We maintain metro trains under contract and build our own field equipment. Every night our inspectors walk the pits under parked trains and look over bogies and underfloor boxes by torchlight. We need a self-driving inspection robot with an arm. It should run along the pit floor, stop at taught points, and bring cameras close enough for ordinary pictures and for the 3D shape of bolts, pads and hoses. People may be in the pit with it. Water and oil drip from the trains, and brake dust lies everywhere. The pits are narrow, their floors have dished drains, and the robot must be able to turn round in them. The arm should also take other tools we already own.

We have a workshop for machining, sheet metal, welding and assembly. Outside suppliers do castings, forgings, mouldings, prints, extrusions, gears, circuit boards and coatings.

| Need | Target or limit |
|---|---|
| Yearly number | 30 |
| Cost to build | about €60,000 each |
| Narrowest gap in the pit | 800 mm |
| Pit width for turning round | 1,250 mm |
| Height while travelling | at most 1,150 mm |
| Mass, for the pit's lifting platform | at most 300 kg |
| Load on the arm, camera equipment included | 10 kg |
| Arm reach | at least 1,150 mm |
| Camera height above the pit floor | at least 2,000 mm |
| Travel speed | at least 1.0 m/s |
| Dished drains, driving wheels staying loaded | 12 mm deep |
| Work between charges | 6 h at 480 W mean, 48 V |
| Arm and cameras | IP54 |
| Tool mounting | ISO 9409-1-50-4-M6 |
| Safety near people | ISO 3691-4, ISO 10218-1 |

**Design reasoning**

## What the pit allows

The hardest cases are turning round in 1,250 mm, holding 10 kg at full stretch without tipping, and looking 2 m up from a vehicle that travels below 1,150 mm.

A body 950 × 650 mm with 22 mm bumpers measures 994 × 694 mm. Its bumper corners have a radius of 112 mm about points 451 mm from the middle, so it sweeps 2 × (451 + 112) = 1,126 mm.

| Choice | Taken | Weighed | Why it loses |
|---|---|---|---|
| Steering | two driven wheels at mid-length | steered axle, 0.7 m wheelbase | at 45° lock it needs over 2 m |
| Height | 300 mm lift | column 300 mm taller | travels at about 1,320 mm |
| Floor contact | rockers | six wheels on a rigid frame | a driven wheel hangs over a drain |
| Arm position | 335 mm ahead of the middle | above the lift's screw | the folded elbow overhangs the tail |
| Arm | own joints, bought gears and motors | finished arm | takes about half the cost aim |

## Reach and the lift

The links are 612 and 572 mm, with 116 mm at the wrist: 1,300 mm in all. The shoulder stands 718 mm up. Without a lift the last wrist axis reaches 2,018 mm, and only with the arm dead straight, which leaves nothing for aiming. The lift raises that to 2,318 mm.

The arm, carriage and load weigh about 500 N. A 20 × 5 mm ball screw needs 500 × 0.005 / 6.28 = 0.4 N m to hold them. A 400 W servo drives it through a 2:1 belt, rated at 1,500 N and 50 mm/s. A 4 N m spring-applied brake sits on the screw itself, so it catches the lift if the belt breaks.

Two size 20 rails carry four blocks, 108 mm apart in height. With 430 N m from the arm and the weight 265 mm ahead, each block takes (430 + 500 × 0.265) / (2 × 0.108) = 2.6 kN. Such blocks are rated above 15 kN.

## Keeping the driven wheels loaded

On each side a driven wheel and a rear caster share a rocker, pivoted 150 mm behind the wheel and 198 mm ahead of the caster. The front casters are fixed to the frame. A pivot carries about 950 N, of which the wheel gets 950 × 198 / 348 = 540 N, with no spring to set. Stop screws allow ±3.5°, which follows a hollow of about 14 to 16 mm, depending on how the casters trail.

A 1.27 N m servo through a 25:1 gearbox gives 28 N m after losses. On a 200 mm wheel that is 280 N, or 560 N for both: 2.2 m/s² for 250 kg. It needs friction of 280 / 540 = 0.52 before load shifts between the wheels. At 690°/s the robot does 1.2 m/s.

## Seeing round an arm that stands in front

A planar lidar looks out of a 52 mm slot, open at the front and both sides and 285 mm deep. Its view is 2 × (90° + atan(190/325)) = 240°. No post may cross the slot, so the front posts stop below it and the top rails reach forward from the main posts. The lift stands behind the slot and carries the arm on two cheeks above it. For the 3D shape, the arm's head has two cameras 46 mm apart and a pattern projector.

Stop button, bumpers and lidar act through a safety controller on two contactors in series. Astern there are only ultrasonic sensors and the bumper, so the robot backs at 0.07 m/s. From 0.15 m/s it would stop in about 13 mm, and only 3 mm of the 16 mm high edge would be left for switching and squashed rubber. From 0.07 m/s it needs at most 13 × 0.07 / 0.15 = 6 mm with the same grip. Whether the edge yields that far, and how much an oily floor adds, is to be tested.

## Torque along the arm

One hollow joint module in three sizes serves all six axes. Each has a frameless 48 V motor, a strain wave gear with a crossed roller bearing, two encoders and a pin brake. The gear's flexspline is fixed to the motor's housing, which makes the ratio 101.

| Axis | Asked at rest | Rated |
|---|---|---|
| Shoulder | about 280 N m, of which load 10 × 9.81 × 1.45 = 142 | 4.6 × 101 × 0.71 = 330 N m |
| Elbow | about 130 N m, of which load 10 × 9.81 × 0.84 = 82 | 150 N m |
| Wrists | load 26 N m, centred 150 mm ahead of the flange | 56 N m |

The base uses the shoulder's size, but the small joints' clutch spring. With its centre 150 mm ahead of the flange, the load hangs up to 268 mm beyond the forearm, which the levers of 1.45 and 0.84 m include. The totals include estimated link masses. The brake's pin catches a star wheel held between friction washers. In the shoulder that slips at 480 N × 2 faces × 0.3 × 0.014 m = 4 N m, so a stop at speed spares pin and gear. The stretched arm asks 2.8 N m there.

The upper arm is a 108 mm tube with a 4 mm wall, bored to 3.5 mm at its ends. At the shoulder's 430 N m peak it sees about 15 MPa, so stiffness and the joint diameters set its size.

## Power and wires through turning joints

Six hours at 480 W is 2,880 Wh, 80 % of a 51.2 V, 70 Ah battery. It lies low at the rear, against the arm's weight in front.

Two supply wires and a bus lead pass through each joint and lie in a spiral at its output, which turns twist into bending. The 8.6 mm passage has no room for the cameras' 6 mm cord. That runs outside as a coil, and the controller must keep base and wrists within half their range while it is fitted. While the arm is folded it must also hold the first wrist, which would swing the head into the shoulder's cap after about 30°. The lift's cables hang in a loop.

## Pieces for thirty robots

| Pieces | Material | Process and what it asks |
|---|---|---|
| Base plate, frame | mild steel S235 | laser-cut 8 mm plate; sawn box tube, straight cuts and mitres; welded |
| Skins and panels | steel DC01, 1.5 mm | laser-cut, corners rolled |
| Lift's plates and brackets, rockers' wheel arms, pivot blocks, camera head | aluminium 6061-T6 | milled; the lift tower's rail grooves and dowel holes in one set-up |
| Axles, rotor shafts | steel C45 | turned, seats ground |
| Joint and elbow housings | aluminium A356 | sand cast, walls of 4 to 5 mm round the motors, seats machined |
| Joint caps, air hoods | PA12 | nylon powder printing, no mould |
| Output flanges | aluminium 7075-T6 | turned |
| Gaskets, seam bands | foam, rubber EPDM | cut from sheet and sleeve |

A robot needs two large, one medium and three small joint housings. At 30 to 90 castings a year of each, a sand pattern pays and a die doesn't. Gears, motors, bearings, rails, screw, casters, battery, controllers and sensors are bought.

## Assembly and service

The frame is welded, drilled and coated. Then come casters and rockers, and the lift, built on its tower. The screw's nut bracket is tightened with the carriage down, where the screw has centred it. Electrics, deck and bellows follow. Joints are built and tested as modules, joined with radial screws under rubber bands, and the arm is bolted on from below. Skins and bumpers go on last. Each joint's driver board is reached by hooking out the rubber plugs over the cap's screws and taking off the cap.

## Check against the brief

| Target | Verdict |
|---|---|
| 800 mm gap | met, 694 mm |
| Turning in 1,250 mm | met, 1,126 mm |
| Travelling height | met, about 1,020 mm over the camera cord |
| Mass | met by estimate, 250 kg; to be weighed |
| 10 kg load | motor torque met; gears at full stretch, and their life, to be worked out from the maker's limits, then tested |
| Reach | met, 1,300 mm |
| Camera height | met, about 2,300 mm |
| Speed | met, 1.2 m/s |
| 12 mm drains | met, 14 mm at the worst caster position |
| 6 h at 480 W, 48 V | met on capacity with a new battery, 80 % used; what ageing leaves has to be worked out |
| IP54 | to be tested; arm and head have gaskets, and rubber plugs close the screw holes of the joints' caps, which lie inside them |
| Tool mounting | met, four M6 on a 50 mm circle round a 31.5 mm recess |
| Taught points, 3D shape | not shown; how closely the robot stops, and the cameras' depth error on bolts, pads and hoses, to be worked out and tried |
| Drips and dust on the vehicle | not shown; the seams of deck and skins have no seals in the model and need them before a test with water and dust |
| Safety standards | not met as drawn; nothing safety-rated holds the limits on backing, turning and the arm yet, and the lidar, over 400 mm up, looks over ISO 3691-4's 400 mm test body and anyone lying down, so a lower, safety-rated scanner is needed; once that is put right, to be tested |
| 30 a year, €60,000 | not costed; parts and hours must be priced before release; own joints, sand castings, printed caps and welded tube serve it |

Of these weak spots I accept the last two; the others still need the limits that they name:

- A wheel may lift once the arm puts about 430 N m on the body. The stretched arm asks about 280 N m at rest, but the shoulder's peak is 430 N m. Acceleration must be limited at full stretch. So must speed, since the shoulder's pin brake can put about 400 N m on the body; both limits must be safety-rated and tried with 10 kg on.
- The wheel brakes alone hold the vehicle against the base joint, whose braking must stay near 120 N m. With the shoulder's spring its pin brake would slip only at about 4 × 101 = 400 N m, and a stop without power might turn the vehicle. So the base has the small joints' 120 N clutch spring: 120 × 2 × 0.3 × 0.014 × 101 = 102 N m. The arm then swings on about four times as far, so the base's speed must be limited too; the swing, the gear's friction and, with the arm stretched ahead, the wheels' grip on an oily floor are to be tested.
- The lidar misses anyone close beside the robot in a turn, and the front and rear bumpers leave the middle 480 mm of each side bare. A straight switching edge closes that gap, but for 17 mm of end caps at either end. Its rail holds the side panel's foot, so it comes off before the panel. The sides swing out fastest where they begin to curve, 385 mm from the middle. Turns are therefore set to at most 0.07 / 0.385 = 0.18 rad/s, which keeps the edge to backing's 0.07 m/s; backing in a curve must be slower still.
- The battery comes out only after the rear bumper and skin.
- The elbow's forearm seam is bonded as well as screwed, so it can't be taken apart cleanly.

Still open, and not in the model that follows:

- Due before anyone shares the pit with it, and all safety-rated: the lower scanner, the limits on backing and turning, on the base's speed and braking, and on the stretched arm. The safety controller gets no speeds from the wheels or joints, so how it learns them has to be worked out; the arm's limits have to be found by trial.
- Due before the vehicle's test with water and dust: seals in the seams of deck and skins.

design.py (build123d, millimetres) builds the pieces and their assembly, and ends with product, the parts list, where each made piece names the folder of its shop programs. Its other words: bodies: what moves as one, the first standing still; joins: how the copies of a body hold; joints: a tree, each at 0 in the pose drawn; stops: copies that meet at the end of a range; couples: gears, screws, belts and cables; rolls: how it runs on the floor; cables: drawn only; order: each copy with the way it comes from, and how far; show: about six seconds of the product at work; along: threaded on before the wire is fixed; slings: cloth or cord fast to two bodies; yearly: how many are made in a year; spec: the ratings, loads, sizes and flows of such a product; drives: what moves each axis; tools: tool points with their payload; tolerances: datums, sizes and fits that matter, by piece. Part 1 of 6:

FILE: design.py
"""Metro undercarriage inspection robot: a vehicle, a lift and a six-axis arm with a camera head. The front is -x."""

import math
from collections import defaultdict
from contextlib import contextmanager
from functools import cache
from itertools import accumulate
from types import SimpleNamespace
from typing import NamedTuple

from build123d import *


# ---------------------------------------------------------------- body
HALF_LENGTH, HALF_WIDTH, CORNER_R = 475, 325, 90
SKIN, SKIRT_Z, SKIN_TOP, DECK_T = 1.5, 40, 585, 5
DECK_Z = SKIN_TOP + DECK_T
FRONT_SEAM, REAR_SEAM, SEAM_GAP = -140, 195, 1
SLOT_X, SLOT_Z, SLOT_R = -190, (406, 458), 6
SCREEN_X, SCREEN_Z, SCREEN_WINDOW, SCREEN_BEZEL, SCREEN_PITCH = 5, 448, (162, 98), 5, (202, 88)
LIGHT_Z, LIGHT_H, LIGHT_X, LIGHT_Y, DIFFUSER_T = 273, 22, 287, 206, 3
WINDOW_Z, WINDOW_T, WINDOW_LAP, WINDOW_START = 308, 2, 8, 5
WINDOW_Y = 215  # where the corner window ends on the rear face
BUMPER_X, BUMPER_Z, BUMPER_PROUD, BUMPER_RAIL_DEPTH, BUMPER_CAP = 240, (42, 70), 22, 6, (8, 34)
BUMPER_RAIL_T, BUMPER_RAIL_WALL, BUMPER_LIP = 3, 1.5, 0.8
SIDE_BUMPER_X = BUMPER_X - 2 * BUMPER_CAP[0] - 1  # a side edge and its caps fill the gap between the two bumpers
FRONT_CAMERA_Z, SONAR_Z, FRONT_SENSOR_HOLES = 515, 221, (46, 30)
HOOD_Y, HOOD_Z, HOOD_SIZE, HOOD_WALL = 188, 102, (92, 35, 14), 2
SKIN_SCREW_Z, SKIN_SCREW_SET, UPPER_SKIN_SCREWS, UPPER_PANEL_SCREWS = 285, 14, (-341, -193), (-95, 150)
PANEL_SLOT_LENGTHS = (15, 11)  # at the top rail and at the sill
BUTTON_Y, BUTTON_HOLE = -200, 22.3
BUTTON_X = {"Stop button": 71, "Halt button": 121, "Start button": 170, "Key switch": 226, "Mode selector": 275}
FAN_Y, FAN_Z, FAN_SIZE, FAN_T, FAN_PITCH, GUARD_T = 75, 455, 120, 25, 105, 2
FILTER_SIZE, FILTER_T, FILTER_FOOT = 124, BUMPER_RAIL_DEPTH, 3
REAR_SONAR_Y, REAR_SONAR_Z = 210, 160
CONTACT_Z, CONTACT_Y, CONTACT_BLOCK, CONTACT_PAD, CONTACT_SLEEVE_D, LUG = 140, 46, (176, 50, 14), (40, 30, 6), 8, (1, 8, 20)
CONTACT_WINDOW, CONTACT_SCREW_Y = (140, 38), 79
PAN_X, PAN_Z, PAN_OPENING, PAN_LAP, PAN_T, PAN_PARTS = 98, 261, (120, 60), 2, 3, {"Isolator": 68, "Charging socket": 128}

# ---------------------------------------------------------------- frame
BASE_T, TUBE, TUBE_WALL, TUBE_R, TOP_RAIL_H, POST_W = 8, 30, 4, 6, 40, 60
FLOOR_Z = SKIRT_Z + BASE_T
RAIL_X, RAIL_Y = HALF_LENGTH - SKIN - TUBE / 2, HALF_WIDTH - SKIN - TUBE / 2
FLAT_X, FLAT_Y = HALF_LENGTH - CORNER_R, HALF_WIDTH - CORNER_R
SILL_Z, TOP_RAIL_Z, SLOT_RAIL_Z = FLOOR_Z + TUBE / 2, SKIN_TOP - TOP_RAIL_H / 2, SLOT_Z[0] - SKIN - TUBE / 2
POST_Z = (FLOOR_Z + TUBE, SKIN_TOP - TOP_RAIL_H)
FRONT_POST_Y, REAR_POST_Y, RUNNER_Y = 100, 170, 85
CROSS_X, CROSS_Z = REAR_SEAM - TUBE / 2, (315, 525)
SLOT_RAIL_X = FRONT_SEAM - POST_W
SHELF_Z, SHELF_T, SHELF_X, SHELF_Y = CROSS_Z[0] + TUBE / 2, 4, (172, 436), 255
BATTERY_SIZE, BATTERY_X, TRAY_T, TRAY_WALL, TRAY_PLAY = (360, 232, 218), 263, 2, 36, 1.5
PLATE_T, PLATE_Y, PLATE_Z = 2, 285, (302, 540)
DRIVE_Y, DRIVE_Z, DIN_Z, DIN_Y = (-235, -185, -135), 422, 470, (-110, 250)
POWER_BOARD, POWER_BOARD_PITCH, POWER_BOARD_PLACE = (120, 70), (110, 60), (-30, 372)
POWER_PLUGS = {"24 V in": (-44, 24), "Safety contacts": (11, 28.5), "Contactor coils": (11, 17.5), "Lights on": (38, 24),
               **{name: (18 * k - 43, -25) for k, name in enumerate(("Computer", "Control", "Sensors", "Fans", "Lights"))}}
CONTACTOR_Y, FUSE_Y, LOWER_ROW_Z, COMPUTER_X, CONTROLLER_X = (124, 64), 200, 372, 229, 347
FUSE_BLOCK_PLACE, EAR_REACH, DIN_GAP = (263, 400), 34, 3
LIDAR_X, LIDAR_Z, LIDAR_BODY, LIDAR_OPENING = -380, 300, 102, (114, 150)
FLOOR_HOLE, FLOOR_HOLES = 16, {"Front bumper": (-405, -20), "Rear bumper": (300, 0), "Left lights": (-390, -70), "Right lights": (-390, 70)}

# ---------------------------------------------------------------- running gear
WHEEL_D, WHEEL_W, HUB_D, AXLE_D, AXLE_COLLAR = 200, 45, 170, 25, 3
# On each side a drive wheel and a rear caster share a rocker, and the front casters are fixed. A drive wheel carries 540 N and follows a
# hollow or crest of 15 mm; no wheel lifts until the arm puts 430 N m on the body, aft or to the side.
ARM_Y, ARM_T, PIVOT_X, SWING = 204, 36, 150, 3.5
ARM_BOSS_D, NOSE_H, NOSE_END, ROCKER_STOP_X, ROCKER_STOP_LENGTH = 82, 24, -76, (-62, 235), 100
CASTER_ARM_T, CASTER_ARM_X, CASTER_ARM_W, CASTER_ARM_SCREW_X = 12, (45, 400), 90, (60, 92, 124)
WHEEL_SLOT, WHEEL_GUARD_Y, WHEEL_GUARD_Z, WHEEL_GUARD_T = (190, 56), (242, 322), (170, 216), 1.5
KEY_GRIP = 0.03  # keyseats in shafts are P9
WHEEL_Y = ARM_Y + ARM_T + AXLE_COLLAR + WHEEL_W / 2
PIVOT_D, BUSH_D, PIVOT_BLOCK, PIVOT_SLOT_Z = 16, 20, (40, 70, 72), 20
DOWEL, PIVOT_DOWEL, CASTER_ARM_DOWEL_X = (6, 16), (13, 27), (76, 142)
CASTER_X, CASTER_Y, CASTER_H, CASTER_D, CASTER_TRAIL, CASTER_PITCH, CASTER_HOLE_R = 348, 205, 128, 100, 30, (80, 60), (84, 88)
BRIDGE_INSIDE, BRIDGE_W, BRIDGE_BEND = 172, 110, 10
SERVO_FACE, SERVO_PILOT, SERVO_CIRCLE, SERVO_SHAFT, SERVO_LENGTH = 60, 50, 70, 14, 125  # 60 mm servo face
GEARBOX_LENGTH, WHEEL_RATIO = 72, 25

# ---------------------------------------------------------------- lift
COVER_X, COVER_SIZE, COVER_TOP, COVER_T = -240, (460, 344, 17), 637, 2
COLLAR_D, COLLAR_T, COLLAR_BORE, COVER_OPENING = 250, 3, 154, 196
COLLAR_SEAL = (149, 168, 2)
BELLOWS_SIZE, BELLOWS_FOLDS, BELLOWS_DEPTH, BELLOWS_CUFF, BAR = (444, 332), 8, 24, 1.5, 12
CUFF_SCREW_PITCH, GLAND_PLACE, GLAND_H = 155, (-62, 122), 40
GLAND_BORE, GLAND_INSERT = 20, 16
STROKE, LEAD = 300, 5
TOWER_X, TOWER_T, TOWER_TOP, LIFT_HALF = -62, 25, 574, 100
GUIDE_Y, GUIDE_Z, GUIDE_PITCH, GUIDE_HEIGHT, BLOCK_Z, BLOCK_PITCH = 60, (52, 572), 60, 30, (120, 228), (32, 36)  # size 20 rail
GUIDE_SUNK, GUIDE_GROOVES = 2, (20.05, 21)  # one groove sets its rail, and the other rail follows the carriage
CARRIAGE_T, CARRIAGE_Z, CHEEK_T, CHEEK_DEPTH, CHEEK_NOSE, CHEEK_HEAD = 15, 94, 12, 60, -422, (30, 100)
CARRIAGE_NOTCH, KEY_HOLE = (70, 37), 14
GUIDE_X = TOWER_X + GUIDE_SUNK
CARRIAGE_X = GUIDE_X - GUIDE_HEIGHT - CARRIAGE_T
LIFT_PLATE_T, LIFT_PLATE_X, LIFT_PLATE_Y, DECK_OPENING = 15, (-432, -50), 110, (400, 288)
SCREW_X, SCREW_Z, NUT_Z, NUT_BRACKET = CARRIAGE_X - CHEEK_DEPTH / 2, (51, 520), 170, (60, 80, 20)
DRIVE_PLATE_Z, DRIVE_PLATE_T, DRIVE_PLATE_X, DRIVE_PLATE_Y = 100, 10, (-346, -200), 55
NUT_SEAT, NUT_FLANGE, NUT_CIRCLE = 36.6, (58, 44, 10), 47  # ball nut 20 x 5, DIN 69051 form B
SUPPORT_FLANGE, SUPPORT_BOSS, SUPPORT_CIRCLE, SUPPORT_SPACER = (52, 63, 15), (40, 32), 50, 10  # bearing unit FK15
SUPPORT_Z, SUPPORT_T, SUPPORT_HEAD, SUPPORT_TONGUE, SUPPORT_DOWEL_Y = 102, 25, (-33, 20, 46), 32, 25
SCREW_BRAKE, SCREW_BRAKE_CIRCLE, SCREW_BRAKE_HUB, SCREW_BRAKE_STAND = (100, 19), 88, (24, 20), 35
SCREW_JOURNAL, SCREW_END, SCREW_KEY, SCREW_NUT = 15, 12, (4, 4, 16), (22, 8)  # key DIN 6885
BELT_PITCH, BELT_W, BELT_CENTRES, PULLEY_TEETH, PULLEY_Z, PULLEY_H, BELT_TAKE_UP = 5, 15, 174.3, (20, 40), 70, 20, 3  # belt 500-5M
PULLEY_HUB, PULLEY_WASHER, NUT_PLATE, NUT_PLATE_BORE, TENSION_GAP = (24, 8), (5.5, 18, 2), (64, 4), 40, 6  # washer DIN 440
STOP_BLOCK, STOP_Z, BUFFER_H, SWITCH_GAP, SWITCH_LEAD = (24, 40, 20), 200, 14, 1, 2
PULLEY_HATCH, HATCH_D, HATCH_T, HATCH_CIRCLE = 108, 136, 2, 122
SADDLE_Z, SADDLE_T, SADDLE_REACH = (500, 450), 3, 20

# ---------------------------------------------------------------- arm
BASE_X, SHOULDER_Z, FOOT_TO_SHOULDER = -335, 718, 127
SHOULDER_OFFSET, UPPER_ARM, ELBOW_OFFSET, FOREARM, WRIST_OFFSET, TOOL_OFFSET = 176, 612, 128, 572, 116, 92
POSE = SimpleNamespace(base=12, shoulder=4.3, elbow=159.6, wrist=-176, head=12)
FOOT_Z = SHOULDER_Z - FOOT_TO_SHOULDER
FOOT_D, FOOT_T, FOOT_CIRCLE, FOOT_BORE = 190, 12, 170, 40
UPPER_TUBE_D, FORE_TUBE_D, ARM_TUBE_WALL, TUBE_LAP, TUBE_SEAT, ROOT_FLANGE = 108, 86, 4, 40, 0.5, 4
SLEEVE_FLANGE, CLOCK_PIN = 3, (4, 8)
ELBOW_BRANCH, ELBOW_CONE_D = 74, 108
CAP_SLANT, CAP_WALL, GASKET_T, GASKET_GAP, BAND_T, BAND_STRETCH = 15, 3, 2, 1.35, 3.5, 2
GEAR_RATIO, SEAM_SCREWS, FIT, SPIGOT_PLAY, POCKET_PLAY, GLUE_GAP = 100, 12, 0.04, 0.04, 0.02, 0.1
GEAR_SCREWS, OUTPUT_SCREWS, SLIDE_RING_H = 12, 16, 6
SEAL_CORD, SEAL_GROOVE, SEAL_LAND, POCKET_LEAD_IN = 2, (1.7, 2.6), 1.6, 0.8
WIRE_TUBE_D, WIRE_TUBE_BORE, SHAFT_BORE, PLATE_SPIGOT, PLATE_BOSS_D = 11.98, 10.1, 14, 2, 43
TUBE_BUSH, WIRE_PITCH, WIRE_GROMMET_D, WIRE_GRIP = (8.6, 0.8, 5), 2.5, 20, (-4.2, -2.2)  # the bush's bore, flange and length; the grip's heights from the board
SLACK_R, SLACK_ANGLES, SLACK_DEPTH, SLACK_LEAD_IN = (18, 25), (90, 585), 6.5, 10.2  # the wires' spiral in an output flange
TUBE_BEARING, SHAFT_SEAL = (12, 18, 4), (12, 18, 3)  # bearing 6701
ROTOR_BEARING, ROTOR_BORE, GENERATOR_BORE, STAR_BORE = (25, 37, 7), 28, 22, 23  # sealed bearing 6805
GENERATOR_GRIP, WIRE_TUBE_GRIP = 0.05, 0.05  # press fits: the rotor's nose in the wave generator (H7/s6), the wire tube in the output flange
WAVE_WASHER = (32, 36.6)
STAR_D, STAR_ROOT, STAR_T, STAR_ARMS = 42, 33, 2.5, 6
CLUTCH_FLATS, CLUTCH_RING_T, FRICTION_T, CLUTCH_SPRING_H, CLUTCH_CIRCLIP = 21, 1.2, 1, 2.6, (22, 30, 1.2)  # ring DIN 471
CLUTCH_SPRING, CLUTCH_SHIM = (0.3, 3, 0.2), 0.5  # the spring's strip, waves, and how far it is drawn into its seat
OUTPUT_RING_D, MOTOR_RING, READER_D, READER_H, READER_GAP = 29, (30, 44), 62, 4, 1.5
BOARD_D, BOARD_T, BOARD_BORE, BOARD_CIRCLE, BOARD_ANGLES, BOARD_STAND = 82, 1.6, 17, 54, (60, 180, 300), 16
BRAKE_ANGLE, BRAKE_EARS, BRAKE_STROKE, LEAD_ANGLE, SIGNAL_ANGLE = 120, 18, 3, 240, 140
DRIVER_PLUGS = {"CAN in": (14, 30), "CAN out": (30.5, 3.9), "Brake": (-29, 18.3), "Encoder": (-28.7, 6.3)}
TERMINALS = {"Supply in": (150, 16, -1), "Supply out": (30, 25, 1), "Motor": (270, 35, 1)}  # angle and radius of the mouths, facing in or out
TERMINAL_PITCH, TERMINAL_MOUTH = 5, 4
BOARD_TURN = 270 - LEAD_ANGLE  # the board's own -y points at the motor's leads
TOOL_D, TOOL_CIRCLE, TOOL_RECESS, TOOL_PIN = 63, 50, 31.5, 6  # ISO 9409-1-50-4-M6
HEAD_W, HEAD_TOP, HEAD_ARCH, HEAD_FACE, HEAD_FOOT, HEAD_CHAMFER = 104, 48, 20, -72, -105, 3
HEAD_DEPTH, HEAD_BASE_T, HEAD_WALL, HEAD_FRONT, HEAD_SHELF_T = 68, 6, 6, 3, 8
HEAD_GASKET, SHELF_SEAL, COVER_SCREW_Y = (1, 0.8), (3, 2.2, 5), (-95, -57, -19, 19)  # free and squeezed, and the seal's breadth
LENS_X, LENS_Z, LENS_HOOD_D, LENS_SEAT, PROJECTOR_Z, PROJECTOR_D = 23, 42, 44, 28, 14, 12
CAMERA_BODY, CAMERA_EAR, PROJECTOR_Y = (29, 39), 17.5, (-102, -62)
LEAD_BUSH_D, LIGHT_LEAD_D, TOOL_MODULE, TOOL_MODULE_Y = 4, 1.5, (25, 25, 10), 14
CAMERA_HUB_SIZE, CAMERA_HUB_Y, CAMERA_HUB_PORT_Z, CAMERA_HUB_GLAND = (72, 28, 20), -38, 18.5, (12, 8)
PATCH_PLUG, PATCH_PLUG_LENGTHS, PATCH_LEAD_D = (11.7, 8), (14, 20), 3.6  # RJ45: in its socket and out of it
CONDUIT_D, CORD_D, COIL_PITCH, STRAP_T, STRAP_PLACES = 22, 6, 12, 2, (135, 470)


class Module(NamedTuple):
    """One size of arm joint. Its z axis points at the cap, its x axis along the branch."""

    name: str
    d: float
    drop: float  # from the branch's axis to the output seam
    top: float
    branch: float
    band: float
    rim: float  # height of the slanted cap seam on the axis
    crown: float
    cap_r: float
    cap_angles: tuple
    wall: float
    spigot: float
    grip: float
    cup: float
    m: int
    screws: tuple  # lengths: through the gear, in a seam
    size: int
    gear_d: float
    gear_circle: float
    spline_d: float
    spline_circle: float
    flex_d: float
    stack: tuple  # output plate, circular spline, bearing rings, hat, bearing plate, stator flange, ledge
    ledge_d: float
    case_d: float
    stator: tuple  # outside, air gap, iron, end turns
    lead: float  # across a phase lead
    washer: float  # fitted height of the wave washer, which holds the rotor on its front bearing against the wave generator's thrust

    @property
    def collar(self):
        return self.d - 6

    @property
    def band_bore(self):
        return self.collar - BAND_STRETCH

    @property
    def pocket(self):
        return self.gear_d + POCKET_PLAY

    @property
    def lead_r(self):
        return sum(self.stator[:2]) / 4


LARGE = Module("Large", 150, 86, 90, 90, 14, 54, 11, 66, (30, 90, 150, 210, 270, 330),
               5, 132, 13, 114, 5, (45, 16), 32, 142, 132, 110, 100, 82, (8, 17, 22, 3, 4, 6, 12), 120, 112, (104, 67, 32, 8), 2.8, 2)
MEDIUM = Module("Medium", 116, 66, 68, 72, 12, 41.5, 8, 49.5, (60, 180, 300),
                4.5, 100, 11, 86, 4, (35, 12), 25, 110, 102, 85, 77, 64, (6, 13, 18, 3, 3, 4, 10), 92, 84, (76, 51, 24, 5.5), 2.2, 1.5)
SMALL = Module("Small", 94, 58, 60, 58, 10, 33.5, 7, 39, (60, 180, 300),
               4, 78, 10, 69, 3, (30, 10), 20, 90, 82, 70, 62, 51, (5, 11, 15, 3, 3, 3, 9), 74, 67, (60, 38, 16, 4.5), 1.6, 1)
ELBOW_DROP = ELBOW_OFFSET - MEDIUM.drop
TOOL_LENGTH = TOOL_OFFSET - SMALL.drop


@cache
def levels(s):
    """Heights along a joint's axis, from the output seam to the board."""
    z = SimpleNamespace(seam=-s.drop)
    height = z.seam
    for name, thick in zip(("spline", "rings", "hat", "plate", "flange", "ledge", "room"), s.stack):
        height += thick
        setattr(z, name, height)
    z.generator = (z.spline + 1.5, z.rings - 0.5)
    z.lip = z.seam + SLIDE_RING_H + 0.2
    z.front = z.flange + PLATE_SPIGOT - ROTOR_BEARING[2]
    z.iron = z.flange + PLATE_SPIGOT + 1.5 + s.stator[3]
    z.iron_end = z.iron + s.stator[2]
    z.rear = z.iron_end + s.stator[3] + 1.5
    z.washer = z.rear + ROTOR_BEARING[2]
    z.washer_end = z.washer + s.washer
    z.lid = z.washer_end + 1.5
    z.star = z.lid + 1.5
    z.clutch = z.star - FRICTION_T - CLUTCH_RING_T
    z.spring = z.star + STAR_T + FRICTION_T + CLUTCH_RING_T
    z.shim = z.spring + CLUTCH_SPRING_H
    z.circlip = z.shim + CLUTCH_SHIM
    z.reader = z.lid + BOARD_STAND
    z.magnets = z.reader - READER_GAP
    z.tail = z.magnets - 2
    z.board = z.reader + READER_H
    return z


# The frames of the six joint housings, of their outputs, of the elbow and of the tool flange.
J1_OUT = Pos(BASE_X, 0, SHOULDER_Z)
J1 = J1_OUT * Rot(0, 0, POSE.base - 90)
J2_OUT = J1 * Pos(SHOULDER_OFFSET, 0, 0) * Rot(0, 90, 0) * Rot(0, 0, 180)
J2 = J2_OUT * Rot(0, 0, POSE.shoulder - 90)
J3 = J2 * Pos(UPPER_ARM, 0, 0) * Rot(0, 0, 180)
J3_OUT = J2 * Pos(UPPER_ARM, 0, 0) * Rot(0, 0, POSE.elbow)
ELBOW = J3_OUT * Pos(0, 0, -ELBOW_OFFSET) * Rot(180, 0, 0)
J4 = ELBOW * Pos(FOREARM, 0, 0) * Rot(0, 0, 180)
J4_OUT = J4 * Rot(0, 0, -POSE.wrist)
J5 = J4_OUT * Pos(0, 0, -WRIST_OFFSET) * Plane((0, 0, 0), x_dir=(0, 0, 1), z_dir=(1, 0, 0)).location
J5_OUT = J5
J6 = J5_OUT * Pos(0, 0, -WRIST_OFFSET) * Plane((0, 0, 0), x_dir=(0, 0, 1), z_dir=(1, 0, 0)).location
J6_OUT = J6 * Rot(0, 0, 90 - POSE.head)
TOOL = J6_OUT * Pos(0, 0, -TOOL_OFFSET) * Rot(0, 0, 90) * Rot(180, 0, 0)

# ---------------------------------------------------------------- holes, screws and sketches
PITCH = {3: 0.5, 4: 0.7, 5: 0.8, 6: 1, 8: 1.25, 10: 1.5, 12: 1.75}
CLEARANCE = {3: 3.4, 4: 4.5, 5: 5.5, 6: 6.6, 8: 9, 10: 11}
SINK = 2.24  # head of ISO 10642, in diameters
UP, DOWN, FORE, AFT, NEAR, FAR = (0, 0, 1), (0, 0, -1), (-1, 0, 0), (1, 0, 0), (0, -1, 0), (0, 1, 0)
BOTH = (-1, 1)
ON_END = (Align.CENTER, Align.CENTER, Align.MIN)


class Bore(NamedTuple):
    """A drilled hole. depth is that of its full diameter; a blind one ends in the drill's point."""

    at: Vector
    along: Vector
    d: float
    depth: float
    blind: bool = False
    tap: float = 0
    tap_depth: float = 0
    sink: float = 0
    ream: bool = False
    pitch: float = 0


def drilled(at, along, d, depth, **more):
    return Bore(Vector(at), Vector(along), d, depth, **more)


def tapped(at, along, m, depth, blind=False, pitch=0):
    pitch = pitch or PITCH[m]
    return Bore(Vector(at), Vector(along), round(m - pitch, 2), depth + 2.5 * pitch * blind, blind, m, depth, pitch=pitch)


def dowel_holes(points, along, tight, through=0):
    """Reamed holes for the dowels that stand in a joint's face at those points: pressed into one piece, and sliding in the other."""
    d, length = DOWEL
    return [drilled(p, along, d - 0.02 if tight else d + 0.05, through or length / 2 + 2, blind=not through, ream=True) for p in points]


CLINCH = {3: (4.2, 6.3, 1.5), 4: (5.4, 7.9, 2)}  # self-clinching nuts: shank, body, height


class Screws:
    """Like screws. Each seat is the point under a head and the way that its shank points."""

    def __init__(self, head, m, length, points=(), along=DOWN, seats=(), sunk=0):
        self.name, self.m, self.length, self.sunk = f"{head} screw M{m}x{length}", m, length, sunk
        self.sink = round(SINK * m + 2 * sunk, 2) * (head == "Countersunk")
        self.seats = [(Vector(p), Vector(a)) for p, a in [*((p, along) for p in points), *seats]]

    def clear(self, thick, start=0):
        return [drilled(p + a * start, a, CLEARANCE[self.m], thick, sink=0 if start else self.sink) for p, a in self.seats]

    def thread(self, start, through=0):
        depth = through or math.ceil(self.length + self.sunk - start + 1.5 * PITCH[self.m])
        return [tapped(p + a * start, a, self.m, depth, blind=not through) for p, a in self.seats]

    def clinch(self, start, thick):
        return [drilled(p + a * start, a, CLINCH[self.m][0], thick, ream=True) for p, a in self.seats]

    def places(self, frame=Location()):
        return [frame * Plane(p + a * self.sunk, z_dir=-a).location for p, a in self.seats]

    def nuts(self, grip, frame=Location()):
        return [frame * Plane(p + a * grip, z_dir=a).location for p, a in self.seats]


def point(frame, *at):
    return (frame * Pos(*at)).position


def way(frame, along):
    return point(frame, *along) - frame.position


def moved(frame, holes):
    return [h._replace(at=point(frame, h.at), along=way(frame, h.along)) for h in holes]


def own(place, holes, within=None):
    """The holes as a piece at that place sees them; within (half sizes) picks those that start on it."""
    holes = moved(place.inverse(), holes)
    return [h for h in holes if not within or all(abs(v) < half + 0.01 for v, half in zip(h.at, within))]


def polar(r, angle, z=0):
    return Vector(r * math.cos(math.radians(angle)), r * math.sin(math.radians(angle)), z)


def circle_of(d, count, z=0, first=0):
    return [polar(d / 2, first + 360 * k / count, z) for k in range(count)]


def grid(pitch, x=0, y=0):
    return [(x + i * pitch[0] / 2, y + j * pitch[1] / 2) for i in BOTH for j in BOTH]


def radial(d, z):
    """The seats of a seam's screws on a collar about z."""
    return [(p, Vector(-p.X, -p.Y, 0).normalized()) for p in circle_of(d, SEAM_SCREWS, z, 180 / SEAM_SCREWS)]


@cache
def cutter(d, depth, blind, tap, tap_depth, sink):
    r = (tap or d) / 2
    mouth = [(sink / 2 + 0.5, -0.5), (r, sink / 2 - r)] if sink else [(r, -0.4)]
    step = [(r, tap_depth), (d / 2, tap_depth)] if tap and blind else []
    end = [(d / 2, depth), (0, depth + 0.3 * d)] if blind else [(r, depth + 0.4), (0, depth + 0.4)]
    return Solid.revolve(Face(Wire.make_polygon([(x, 0, z) for x, z in [(0, mouth[0][1]), *mouth, *step, *end]])), 360, Axis.Z)


def drill(holes):
    add([Plane(h.at, z_dir=h.along).location * cutter(*h[2:8]) for h in holes], mode=Mode.SUBTRACT)


def outline(points, plane=Plane.XY):
    """A sketch through corners (x, y), or (x, y, radius) where they are rounded."""
    with BuildSketch(plane) as sketch:
        with BuildLine():
            Polyline([p[:2] for p in points], close=True)
        make_face()
        for r in sorted({p[2] for p in points if len(p) > 2}):
            spots = [Vector(p[:2]) for p in points if p[2:] == (r,)]
            fillet([v for v in sketch.vertices() if any((Vector(v) - s).length < 1e-6 for s in spots)], r)
    return sketch.sketch


def turn(profile):
    """Revolves corners (diameter, z) about z."""
    revolve(outline([(p[0] / 2, *p[1:]) for p in profile], Plane.XZ), Axis.Z)


def rod(d, z0, z1, at=(0, 0), mode=Mode.ADD):
    with Locations((*at, z0)):
        Cylinder(d / 2, z1 - z0, align=ON_END, mode=mode)


def slab(x, y, z, mode=Mode.ADD):
    """A box between two values on each axis; a single number is a size about the origin."""
    x, y, z = [sorted(v) if isinstance(v, tuple) else (-v / 2, v / 2) for v in (x, y, z)]
    with Locations((x[0], y[0], z[0])):
        Box(x[1] - x[0], y[1] - y[0], z[1] - z[0], align=Align.MIN, mode=mode)


def plate(x, y, r=0, openings=(), rounds=()):
    """A rectangle between two x and two y, with openings (x, y, width, height, radius) and rounds (x, y, diameter)."""
    x, y = [v if isinstance(v, tuple) else (-v / 2, v / 2) for v in (x, y)]
    with BuildSketch() as sketch:
        with Locations((sum(x) / 2, sum(y) / 2)):
            RectangleRounded(x[1] - x[0], y[1] - y[0], r) if r else Rectangle(x[1] - x[0], y[1] - y[0])
        for u, v, w, h, corner in openings:
            with Locations((u, v)):
                RectangleRounded(w, h, corner, mode=Mode.SUBTRACT)
        for u, v, d in rounds:
            with Locations((u, v)):
                Circle(d / 2, mode=Mode.SUBTRACT)
    return sketch.sketch


def groove(d, root, z, width=1.3):
    """The corners of a groove above the height z, from the top down."""
    return [(d, z + width), (root, z + width), (root, z), (d, z)]


def make_ring(bore, d, z0, z1, holes=()):
    with BuildPart() as part:
        rod(d, z0, z1)
        if bore:
            rod(bore, z0, z1, mode=Mode.SUBTRACT)
        if holes:
            drill(holes)
    return part.part


def make_turned(profile, holes=()):
    with BuildPart() as part:
        turn(profile)
        if holes:
            drill(holes)
    return part.part


class Sheet(NamedTuple):
    """A flat piece on z = 0. A flange (from, to, height) folds up from an edge that has the metal on its left."""

    sketch: Sketch
    t: float
    holes: list = []
    flanges: list = []
    bend: float = 0


def make_sheet(sheet):
    t, r = sheet.t, sheet.bend
    with BuildPart() as part:
        extrude(sheet.sketch, amount=t, dir=UP)
        for a, b, height in sheet.flanges:
            run = Vector(b) - Vector(a)
            with BuildSketch(Plane(a, x_dir=run.cross(Vector(UP)), z_dir=-run)):
                with BuildLine():
                    RadiusArc((0, 0), (r + t, r + t), -r - t)
                    Polyline((r + t, r + t), (r + t, height), (r, height), (r, r + t))
                    RadiusArc((r, r + t), (0, t), r)
                    Line((0, t), (0, 0))
                make_face()
            extrude(amount=-run.length)
        if sheet.holes:
            drill(sheet.holes)
    return part.part


class Tube(NamedTuple):
    """A length of stock along x, w wide in y and h high in z; mitres make its +y side the longer."""

    length: float
    holes: list = []
    w: float = TUBE
    h: float = TUBE
    mitre: float = 0
    wall: float = TUBE_WALL


def make_tube(tube):
    slant = tube.w / 2 * math.tan(math.radians(tube.mitre))
    with BuildPart() as part:
        with BuildSketch(Plane.YZ):
            if tube.wall:
                RectangleRounded(tube.w, tube.h, TUBE_R)
                RectangleRounded(tube.w - 2 * tube.wall, tube.h - 2 * tube.wall, TUBE_R - tube.wall, mode=Mode.SUBTRACT)
            else:
                Rectangle(tube.w, tube.h)
        extrude(amount=tube.length / 2 + slant, both=True)
        if tube.mitre:
            corners = [(i * (tube.length / 2 + 2 * j * slant), j * tube.w) for i, j in ((-1, -1), (1, -1), (1, 1), (-1, 1))]
            extrude(outline(corners), amount=tube.h, both=True, mode=Mode.INTERSECT)
        if tube.holes:
            drill(tube.holes)
    return part.part


# A place round one end of the body is a run along the skin's outside, from the middle of the end toward +y.
CORNER_RUN = CORNER_R * math.pi / 2


def run_to(x):
    return FLAT_Y + CORNER_RUN + FLAT_X - x


def around(run, out=0):
    """The point at that run, so far outside the skin of the +x end, and the way into the body there."""
    size, side = abs(run), math.copysign(1, run)
    normal = polar(1, math.degrees(min(max(size - FLAT_Y, 0), CORNER_RUN) / CORNER_R))
    at = Vector(FLAT_X - max(size - FLAT_Y - CORNER_RUN, 0), min(size, FLAT_Y)) + normal * (CORNER_R + out)
    return Vector(at.X, side * at.Y), Vector(-normal.X, -side * normal.Y)


def wrap(start, end, inner, outer, z):
    """The sketch of a strip that follows the skin from one run to another."""
    tangents = [s * r for s in BOTH for r in (FLAT_Y, FLAT_Y + CORNER_RUN)]
    runs = [start, *sorted(r for r in tangents if start + 1e-6 < r < end - 1e-6), end]
    with BuildSketch(Plane.XY.offset(z)) as sketch:
        with BuildLine():
            for out in (inner, outer):
                for a, b in zip(runs, runs[1:]):
                    p, mid, q = [around(r, out)[0] for r in (a, (a + b) / 2, b)]
                    ThreePointArc(p, mid, q) if FLAT_Y < abs(a + b) / 2 < FLAT_Y + CORNER_RUN else Line(p, q)
            for r in (start, end):
                Line(around(r, inner)[0], around(r, outer)[0])
        make_face()
    return sketch.sketch


class Wrap(NamedTuple):
    """A sheet rolled round an end of the body. An opening is (from run, to run, from z, to z), with its corners' radius if they are round."""

    runs: tuple
    z: tuple
    inner: float
    t: float
    openings: list = []
    holes: list = []


def wrap_opening(w, start, end, z0, z1, r=0):
    with BuildPart() as part:
        extrude(wrap(start, end, w.inner - 1, w.inner + w.t + 1, z0), amount=z1 - z0, dir=UP)
        if r:
            fillet([e for e in part.edges() if abs(e.length - w.t - 2) < 1e-6 and any((e.center() - around(run)[0] - (0, 0, e.center().Z)).length < w.t + 1 for run in (start, end))], r)
    return part.part


def make_wrap(w):
    openings = [wrap_opening(w, *opening) for opening in w.openings]
    with BuildPart() as part:
        extrude(wrap(*w.runs, w.inner, w.inner + w.t, w.z[0]), amount=w.z[1] - w.z[0], dir=UP)
        if openings:
            add(openings, mode=Mode.SUBTRACT)
        if w.holes:
            drill(w.holes)
    return part.part


# ---------------------------------------------------------------- arm: housings and caps
BRANCH = Rot(0, 90, 0)  # z along a housing's branch
BOSS_D, BOSS_H, SPOT_D, CAP_FOOT = 9, 13, 10, 5
CAP_PLUG, CAP_PLUG_SUNK = (6.3, 3.5), 11  # a rubber plug deep in the hole over each of a cap's screws


def seam_screws(s, z):
    return Screws("Countersunk", s.m, s.screws[1], seats=radial(s.collar, z), sunk=0.3)


def gear_screws(s):
    return Screws("Socket", s.m, s.screws[0], circle_of(s.gear_circle, GEAR_SCREWS, levels(s).rings, 180 / GEAR_SCREWS), UP)


def output_screws(s):
    return Screws("Socket", s.m, s.screws[0], circle_of(s.spline_circle, OUTPUT_SCREWS, -s.drop), UP)


def rim_plane(s, lift=0):
    return Plane((0, 0, s.rim), x_dir=(Rot(0, -CAP_SLANT, 0) * Pos(1, 0, 0)).position, z_dir=(Rot(0, -CAP_SLANT, 0) * Pos(0, 0, 1)).position).offset(lift)


def cap_seats(s):
    """The spot faces that the cap's columns stand on, just under the slanted rim."""
    return [polar(s.cap_r, a, round(s.rim + polar(s.cap_r, a).X * math.tan(math.radians(CAP_SLANT))) - 3) for a in s.cap_angles]


def cap_screws(s):
    return Screws("Socket", 3, 12, [p + Vector(0, 0, CAP_FOOT) for p in cap_seats(s)])


def collar_holes(s, z):
    return seam_screws(s, z).clear((s.collar - s.spigot) / 2)


def housing_holes(s):
    z = levels(s)
    return gear_screws(s).thread(z.ledge - z.rings, s.stack[6]) + cap_screws(s).thread(CAP_FOOT) + moved(BRANCH, collar_holes(s, s.branch - s.band / 2))


ELBOW_HOLES = cap_screws(MEDIUM).thread(CAP_FOOT) + collar_holes(MEDIUM, MEDIUM.band / 2 - ELBOW_DROP) + moved(BRANCH, collar_holes(SMALL, ELBOW_BRANCH - SMALL.band / 2))


def branch(profile, mode=Mode.ADD):
    """Revolves corners (diameter, x) about the branch's axis."""
    revolve(outline([(x, d / 2) for d, x in profile], Plane.XZ), Axis.X, mode=mode)


def cap_bosses(s):
    for seat, angle in zip(cap_seats(s), s.cap_angles):
        with Locations(Rot(0, 0, angle)):
            rod(BOSS_D, seat.Z - BOSS_H, s.top + 20, (s.cap_r, 0), Mode.SUBTRACT)
            slab((s.cap_r, s.d / 2 + 10), BOSS_D, (seat.Z - BOSS_H, s.top + 20), Mode.SUBTRACT)


def housing_skin(s, more=0):
    with BuildPart() as part:
        rod(s.d, 0.5 - s.drop - more, s.top + more)
        branch([(0, 0), (s.collar, 0), (s.collar, s.branch + more), (0, s.branch + more)])
    return part.part


def housing_room(s, stock=0, past=1):
    """The cored hollow: gear pocket, ledge, motor room and branch."""
    z, inside, pocket = levels(s), s.d - 2 * s.wall, s.pocket - 2 * stock
    with BuildPart() as part:
        branch([(0, 0), (s.spigot - 4, 0), (s.spigot - 4, s.branch + past), (0, s.branch + past)])
        rod(s.d, -s.d, z.room, mode=Mode.SUBTRACT)
        turn([(0, -s.drop - past), (pocket, -s.drop - past), (pocket, z.ledge - stock), (s.ledge_d, z.ledge - stock), (s.ledge_d, z.room), (inside, z.room, 3), (inside, s.top + past), (0, s.top + past)])
        cap_bosses(s)
    return part.part


def finish_rim(s):
    split(bisect_by=rim_plane(s), keep=Keep.BOTTOM)
    for seat in cap_seats(s):
        rod(SPOT_D, seat.Z, s.top, (seat.X, seat.Y), Mode.SUBTRACT)


def socket(s, end):
    """The bore, with its lead-in, that takes the next spigot."""
    return [(0, end - s.grip - 0.5), (s.spigot, end - s.grip - 0.5), (s.spigot, end - 0.5), (s.spigot + 3, end + 1), (0, end + 1)]


def make_housing(s):
    skin, room = housing_skin(s), housing_room(s)
    with BuildPart() as part:
        add(skin)
        add(room, mode=Mode.SUBTRACT)
        branch(socket(s, s.branch), Mode.SUBTRACT)
        with Locations((0, 0, 0.5 - s.drop)):
            Cone(s.pocket / 2 + POCKET_LEAD_IN, s.pocket / 2 - 1, POCKET_LEAD_IN + 1, align=ON_END, mode=Mode.SUBTRACT)
        finish_rim(s)
        drill(housing_holes(s))
    return part.part


def elbow_skin(more=0):
    s, neck = MEDIUM, MEDIUM.band + 1 - ELBOW_DROP
    with BuildPart() as part:
        turn([(0, -ELBOW_DROP - more), (s.collar, -ELBOW_DROP - more), (s.collar, neck), (s.d, neck + 3), (s.d, s.top + more), (0, s.top + more)])
        branch([(0, 0), (ELBOW_CONE_D, 0), (SMALL.collar, ELBOW_BRANCH - SMALL.band - 2), (SMALL.collar, ELBOW_BRANCH + more), (0, ELBOW_BRANCH + more)])
    return part.part


def elbow_room(past=1):
    s, neck = MEDIUM, MEDIUM.band + 3 - ELBOW_DROP
    with BuildPart() as part:
        turn([(0, -ELBOW_DROP - past), (s.spigot - 4, -ELBOW_DROP - past), (s.spigot - 4, neck), (s.d - 2 * s.wall, neck + 8), (s.d - 2 * s.wall, s.top + past), (0, s.top + past)])
        branch([(0, 0), (ELBOW_CONE_D - 14, 0), (SMALL.spigot - 4, ELBOW_BRANCH - SMALL.band - 2), (SMALL.spigot - 4, ELBOW_BRANCH + past), (0, ELBOW_BRANCH + past)])
        cap_bosses(s)
    return part.part


def make_elbow():
    skin, room = elbow_skin(), elbow_room()
    with BuildPart() as part:
        add(skin)
        add(room, mode=Mode.SUBTRACT)
        branch(socket(SMALL, ELBOW_BRANCH), Mode.SUBTRACT)
        revolve(outline([(d / 2, -z) for d, z in socket(MEDIUM, ELBOW_DROP)], Plane.XZ), Axis.Z, mode=Mode.SUBTRACT)
        finish_rim(MEDIUM)
        drill(ELBOW_HOLES)
    return part.part


def make_cap(s):
    inside, under = s.d - 2 * CAP_WALL, s.top - CAP_WALL
    with BuildPart() as part:
        turn([(0, s.top), (s.d, s.top, s.crown), (s.d, 0), (inside, 0), (inside, under, s.crown - CAP_WALL), (0, under)])
        split(bisect_by=rim_plane(s, GASKET_GAP), keep=Keep.TOP)
        for seat in cap_seats(s):
            rod(BOSS_D, seat.Z, s.top - CAP_WALL + 0.5, (seat.X, seat.Y))
        for seat in cap_seats(s):
            rod(6.2, seat.Z + CAP_FOOT, s.top + 1, (seat.X, seat.Y), Mode.SUBTRACT)
        drill(cap_screws(s).clear(CAP_FOOT))
    return part.part


def gasket(s):
    stretch = 1 / math.cos(math.radians(CAP_SLANT))
    with BuildSketch() as sketch:
        for r, mode in ((s.d / 2 - 0.2, Mode.ADD), (s.d / 2 - 3.2, Mode.SUBTRACT)):
            Ellipse(r * stretch, r, mode=mode)
    return Sheet(sketch.sketch, GASKET_T)


def make_band(s):
    return make_ring(s.band_bore, s.band_bore + 2 * BAND_T, 0, s.band - 0.5)


# ---------------------------------------------------------------- arm: inside a joint
def spigot_end(s, z):
    """The lead-in of a spigot whose end lies at z, pointing down."""
    return [(s.spigot - SPIGOT_PLAY - 1, z), (s.spigot - SPIGOT_PLAY, z + 0.5)]


def output_flange(s):
    """Its lip carries the O-ring that seals the turning seam; the slide ring floats on its rim, between the lip and the next link's collar."""
    z, rim, lip, bore, (depth, width) = levels(s), s.gear_d - 5, s.gear_d - 0.3, WIRE_TUBE_D - WIRE_TUBE_GRIP, SEAL_GROOVE
    top, recess = z.lip + width + 2 * SEAL_LAND, s.spline_d + FIT
    return [(bore, z.seam), (s.cup, z.seam), (s.cup, z.seam - s.grip), *spigot_end(s, z.seam - s.grip), (s.spigot - SPIGOT_PLAY, z.seam), (rim, z.seam), (rim, z.lip), (lip, z.lip),
            *reversed(groove(lip, s.gear_d - 2 * depth, z.lip + SEAL_LAND, width)), (lip, top - 0.5), (lip - 1, top), (recess + 1, top), (recess, top - 0.5), (recess, z.spline), (bore + 1, z.spline), (bore, z.spline - 0.5)]


def make_output_seal(s):
    with BuildPart() as part:
        Torus((s.gear_d - SEAL_CORD) / 2, SEAL_CORD / 2)
    return part.part


def output_flange_holes(s):
    wall = (s.collar - s.spigot) / 2
    return output_screws(s).clear(s.stack[0]) + seam_screws(s, -s.drop - s.band / 2).thread(wall, (s.spigot - s.cup) / 2)


def slide_ring(s):
    bore, z = s.gear_d - 5 + 0.3, -s.drop
    return [(bore, z + 0.5), (bore + 1, z), (s.gear_d - 0.4, z), (s.gear_d - 0.4, z + SLIDE_RING_H), (bore, z + SLIDE_RING_H)]


def bearing_plate(s):
    """Its rim is piloted in the gear's own pocket, which centres the wave generator within 0.02; its boss reaches into the flexspline."""
    z, seat, spigot = levels(s), ROTOR_BEARING[1] - 0.02, s.stator[0]
    top, bottom = z.flange + PLATE_SPIGOT, z.front - 1.5
    return [(seat - 3, bottom), (PLATE_BOSS_D - 1, bottom), (PLATE_BOSS_D, bottom + 0.5), (PLATE_BOSS_D, z.plate), (s.gear_d, z.plate), (s.gear_d, z.flange - 0.5), (s.gear_d - 1, z.flange), (spigot, z.flange),
            (spigot, top - 0.5), (spigot - 1, top), (seat + 1, top), (seat, top - 0.5), (seat, z.front), (seat - 3, z.front)]


def stator_housing(s):
    z, seat, bore, rim = levels(s), ROTOR_BEARING[1], s.stator[0] + FIT, s.gear_d - 0.1
    return [(bore + 1, z.flange), (rim, z.flange), (rim, z.ledge - 0.5), (rim - 1, z.ledge), (s.case_d, z.ledge), (s.case_d, z.lid - 0.5), (s.case_d - 1, z.lid), (seat - 3, z.lid), (seat - 3, z.washer_end),
            (seat + 0.02, z.washer_end), (seat + 0.02, z.rear + 0.5), (seat + 1, z.rear), (bore - 2, z.rear), (bore - 2, z.iron_end), (bore, z.iron_end), (bore, z.flange + 0.5)]


def brake_screws(s):
    return Screws("Socket", 3, 8, [polar(BOARD_CIRCLE / 2, BRAKE_ANGLE + k * BRAKE_EARS, levels(s).lid + 2) for k in BOTH])


def board_screws(s):
    return Screws("Button", 3, 12, [polar(BOARD_CIRCLE / 2, a, levels(s).board + BOARD_T) for a in BOARD_ANGLES])


def stator_housing_holes(s):
    z = levels(s)
    lid = z.lid - z.rear
    return [*gear_screws(s).clear(s.stack[5], z.flange - z.rings), *brake_screws(s).thread(2, lid), *board_screws(s).thread(BOARD_T + z.board - z.lid, lid),
            drilled(polar(s.lead_r, LEAD_ANGLE, z.lid), DOWN, math.ceil(6 * s.lead + 1) / 2, lid)]


def bearing_plate_holes(s):
    return gear_screws(s).clear(s.stack[4], levels(s).plate - levels(s).rings)


SHAFT_FITS = SimpleNamespace(nose=GENERATOR_BORE + GENERATOR_GRIP, journal=ROTOR_BEARING[0] + 0.01, rotor=ROTOR_BORE - FIT, tail=STAR_BORE - 0.05)


def rotor_shaft(s):
    """The wire tube passes a lip seal in its nose and a bearing in its tail."""
    z, (nose, journal, rotor, tail), seat = levels(s), vars(SHAFT_FITS).values(), TUBE_BEARING[1] - 0.01
    start, shoulder = z.generator[0], z.front + ROTOR_BEARING[2]
    return [(SHAFT_BORE, start + SHAFT_SEAL[2]), (seat, start + SHAFT_SEAL[2]), (seat, start + 0.4), (seat + 0.8, start), (nose - 1, start), (nose, start + 0.5), (nose, z.generator[1]),
            (journal - 0.6, z.generator[1]), (journal - 0.6, z.front - 1), (journal, z.front), (journal, shoulder), (ROTOR_BORE, shoulder), (ROTOR_BORE, z.iron - 3), (ROTOR_BORE + 3, z.iron - 3),
            (ROTOR_BORE + 3, z.iron), (rotor, z.iron), (rotor, z.rear), (journal, z.rear), (journal, z.washer), (journal - 0.4, z.washer + 1), (journal - 0.4, z.clutch), (tail, z.clutch),
            *reversed(groove(tail, CLUTCH_CIRCLIP[0], z.circlip - 0.1)), (tail, z.tail - 0.4), (tail - 0.8, z.tail), (seat + 0.8, z.tail), (seat, z.tail - 0.4), (seat, z.tail - TUBE_BEARING[2]), (SHAFT_BORE, z.tail - TUBE_BEARING[2])]


def make_rotor_shaft(s):
    with BuildPart() as part:
        turn(rotor_shaft(s))
        for k in BOTH:
            slab(STAR_BORE, (k * CLUTCH_FLATS / 2, k * STAR_BORE), (levels(s).clutch, levels(s).tail), Mode.SUBTRACT)
    return part.part


def wire_tube(s):
    foot, head, d = -s.drop, levels(s).magnets, WIRE_TUBE_D
    return [(WIRE_TUBE_BORE, foot), (d - 0.4, foot), (d, foot + 1), (d, head - 0.5), (d - 0.4, head), (WIRE_TUBE_BORE, head)]


def make_tube_bush():
    """It lines a mouth of the wire tube, on which its flange lies at z = 0."""
    (bore, flange, length), seat = TUBE_BUSH, WIRE_TUBE_BORE + 0.04
    return make_turned([(bore, flange, 0.7), (bore, -length), (seat - 0.6, -length), (seat, 0.6 - length), (seat, 0), (TUBE_BEARING[0], 0), (TUBE_BEARING[0], flange)])


def make_wire_grommet():
    """It sits in the driver board's bore. Its pierced floor grips the three wires side by side, so that no twist reaches their terminals."""
    (floor, top), neck, seat = WIRE_GRIP, SHAFT_BORE - 0.4, BOARD_BORE + 0.2
    with BuildPart() as part:
        turn([(0, floor), (neck, floor), (neck, top), (seat, -0.8), (seat, BOARD_T), (WIRE_GROMMET_D, BOARD_T), (WIRE_GROMMET_D - 0.8, BOARD_T + 1), (seat - 3, BOARD_T + 1), (neck - 3, top), (0, top)])
        with BuildSketch(Plane.XY.offset(floor)):
            SlotOverall(3 * WIRE_PITCH, WIRE_PITCH, rotation=90)
        extrude(amount=top - floor + 1, mode=Mode.SUBTRACT)
    return part.part


def make_wire_saddle():
    """It is stuck to the floor of an output flange's cup, and holds the outer end of the wires' spiral."""
    with BuildPart() as part:
        slab((-7, 2.5), 8, (0, 1.2))
        slab(5, 4, (0, SLACK_DEPTH + 5))
        slab(WIRE_PITCH + 0.1, 5, (SLACK_DEPTH - 3.9, SLACK_DEPTH + 3.9), Mode.SUBTRACT)
    return part.part


def make_clutch_spring():
    """A wave spring squeezed by 2.3, so that a tenth of wear or scatter is 4 % of its force.

    Its troughs reach into the ring on which it presses."""
    (strip, waves, bite), angles = CLUTCH_SPRING, range(5, 360, 10)
    swing = (CLUTCH_SPRING_H + bite - strip) / 2
    rims = [Edge.make_spline([polar(d / 2, a, swing * (1 - math.cos(math.radians(waves * a))) - bite) for a in angles]) for d in (STAR_BORE + 0.4, STAR_ROOT)]
    with BuildPart() as part:
        add(Solid.extrude(Face.make_surface_from_curves(*rims), (0, 0, strip)))
    return part.part


def make_shaft_seal():
    bore, d, width = SHAFT_SEAL
    return make_turned([(d - 2, 0), (d + 0.1, 0), (d + 0.1, width), (bore + 1, width), (bore - 0.2, 1), (bore + 1, 0.5), (bore + 2, width - 1), (d - 2, width - 1)])

def clutch_ring():
    """Two of these turn with the rotor's flats, and grip the star wheel between friction washers."""
    with BuildSketch() as hole:
        Circle(STAR_BORE / 2 + 0.1)
        Rectangle(STAR_ROOT, CLUTCH_FLATS + 0.25, mode=Mode.INTERSECT)
    with BuildSketch() as sketch:
        Circle(STAR_ROOT / 2)
        add(hole.sketch, mode=Mode.SUBTRACT)
    return Sheet(sketch.sketch, CLUTCH_RING_T)


# The encoder rings are magnetised with two fine tracks each, whose field reaches no farther than a millimetre. They end on z = 0.
MOTOR_RING_H = BOARD_STAND - READER_GAP - (levels(SMALL).circlip + CLUTCH_CIRCLIP[2] - levels(SMALL).lid)
MOTOR_ENCODER_RING = [(STAR_BORE, -MOTOR_RING_H), (MOTOR_RING[0] + 2, -MOTOR_RING_H), (MOTOR_RING[0] + 2, -2), (MOTOR_RING[1], -2), (MOTOR_RING[1], 0), (MOTOR_RING[0], 0), (MOTOR_RING[0], -2.2), (STAR_BORE, -2.2)]
OUTPUT_ENCODER_RING = [(TUBE_BEARING[0], -2), (13.8, -2), (13.8, -1.5), (OUTPUT_RING_D, -1.5), (OUTPUT_RING_D, 0), (TUBE_BEARING[0], 0)]


def make_encoder_reader():
    """A board with one chip over each ring, and three soldered spacers that carry the driver board."""
    with BuildPart() as part:
        rod(READER_D, 0, 1)
        rod(SHAFT_BORE, 0, 1, mode=Mode.SUBTRACT)
        for x in (2.5 - OUTPUT_RING_D / 2, sum(MOTOR_RING) / 4):
            slab((x - 2.5, x + 2.5), 5, (-0.9, 0))
        for angle in BOARD_ANGLES:
            rod(5.5, 0, READER_H, tuple(polar(BOARD_CIRCLE / 2, angle))[:2])
        drill([drilled(polar(BOARD_CIRCLE / 2, angle), UP, 3.2, READER_H) for angle in BOARD_ANGLES])
    return part.part


def star_wheel():
    with BuildSketch() as sketch:
        Circle(STAR_ROOT / 2)
        with PolarLocations(STAR_D / 2 - 3.5, STAR_ARMS, 180 / STAR_ARMS):
            RectangleRounded(7, 5, 1.5)
    return Sheet(sketch.sketch, STAR_T, [drilled((0, 0, STAR_T), DOWN, STAR_BORE, STAR_T, ream=True)])


def race(s, play=0):
    """The vee between the rings of the crossed roller bearing."""
    z, d = levels(s), s.spline_d + 3 + play
    mid = (z.rings + z.hat) / 2
    return [(d, z.rings), (d, mid - 3), (d + 3, mid), (d, mid + 3), (d, z.hat)]


def inner_ring_holes(s):
    return output_screws(s).thread(s.stack[0] + s.stack[1], s.stack[2])


def make_inner_ring(s):
    return make_turned([(s.flex_d + 4, levels(s).rings), *race(s), (s.flex_d + 4, levels(s).hat)], inner_ring_holes(s))


def make_outer_ring(s):
    return make_turned([(s.gear_d, levels(s).rings), *race(s, 0.1), (s.gear_d, levels(s).hat)], gear_screws(s).clear(s.stack[2]))


def make_flexspline(s):
    z, d, hub = levels(s), s.flex_d, s.spline_d + 5
    return make_turned([(d - 1.6, z.spline + 1), (d, z.spline + 1), (d, z.plate - 1.3), (hub, z.plate - 1.3), (hub, z.hat), (s.gear_d, z.hat), (s.gear_d, z.plate), (hub, z.plate), (hub, z.plate - 0.5), (d - 1.6, z.plate - 0.5)],
                       gear_screws(s).clear(s.stack[3], s.stack[2]))


def make_circular_spline(s):
    return make_ring(s.flex_d + 0.4, s.spline_d, levels(s).spline, levels(s).rings, output_screws(s).clear(s.stack[1], s.stack[0]))


def make_wave_generator(s):
    return make_ring(GENERATOR_BORE, s.flex_d - 2, *levels(s).generator)


def make_stator(s):
    z, (d, gap, _, turns) = levels(s), s.stator
    return make_turned([(gap, z.iron), (gap + 3, z.iron), (gap + 3, z.iron - turns, 1.5), (d - 4, z.iron - turns, 1.5), (d - 4, z.iron), (d, z.iron),
                        (d, z.iron_end), (d - 4, z.iron_end), (d - 4, z.iron_end + turns, 1.5), (gap + 3, z.iron_end + turns, 1.5), (gap + 3, z.iron_end), (gap, z.iron_end)])


def make_rotor(s):
    return make_ring(ROTOR_BORE, s.stator[1] - 1, levels(s).iron, levels(s).iron_end)


def make_brake_solenoid():
    """It stands on the stator housing; the coil holds its pin clear of the star wheel, and a spring throws it in."""
    with BuildPart() as part:
        slab((22.5, 31), 24, (0, 2))
        slab((22.5, 33), 10, (0, 12))
        with Locations(BRAKE_PIN_AT):
            rod(3.06, 22, 32, mode=Mode.SUBTRACT)
            rod(4.6, 26, 28 + BRAKE_STROKE, mode=Mode.SUBTRACT)
        drill([drilled(polar(BOARD_CIRCLE / 2, k * BRAKE_EARS, 2), DOWN, CLEARANCE[3], 2) for k in BOTH])
    return part.part


BRAKE_PIN_AT = Pos(0, 0, 1.5 + STAR_T / 2) * BRANCH


def make_brake_pin():
    with BuildPart() as part:
        rod(3, STAR_D / 2 + 0.5, 28 + BRAKE_STROKE)
        rod(4.5, 26 + BRAKE_STROKE, 28 + BRAKE_STROKE)
    return part.part


class Spacer(NamedTuple):
    """A hexagon spacer on z = 0. Its stud below and its tapped hole above are (thread, length)."""

    across: float
    height: float
    stud: tuple
    hole: tuple


def make_spacer(spacer):
    with BuildPart() as part:
        with BuildSketch():
            RegularPolygon(spacer.across / 2, 6, major_radius=False)
        extrude(amount=spacer.height)
        rod(spacer.stud[0], -spacer.stud[1], 0)
        rod(spacer.hole[0], spacer.height - spacer.hole[1], spacer.height, mode=Mode.SUBTRACT)
    return part.part


BOARD_SPACER = Spacer(5.5, BOARD_STAND, (3, 6), (3, 7))
BOARD_NOTCHES = [(0, 31, 14), *((a, SMALL.cap_r - 6, 12) for a in SMALL.cap_angles), (LEAD_ANGLE, 38, 16), (SIGNAL_ANGLE, 37, 14)]  # angle, from radius, width


def driver_board_outline():
    with BuildSketch() as sketch:
        Circle(BOARD_D / 2)
        for angle, start, width in BOARD_NOTCHES:
            with Locations(Rot(0, 0, angle + BOARD_TURN) * Pos(start + 10, 0)):
                RectangleRounded(20, width, 3, mode=Mode.SUBTRACT)
        Circle(BOARD_BORE / 2, mode=Mode.SUBTRACT)
    return sketch.sketch
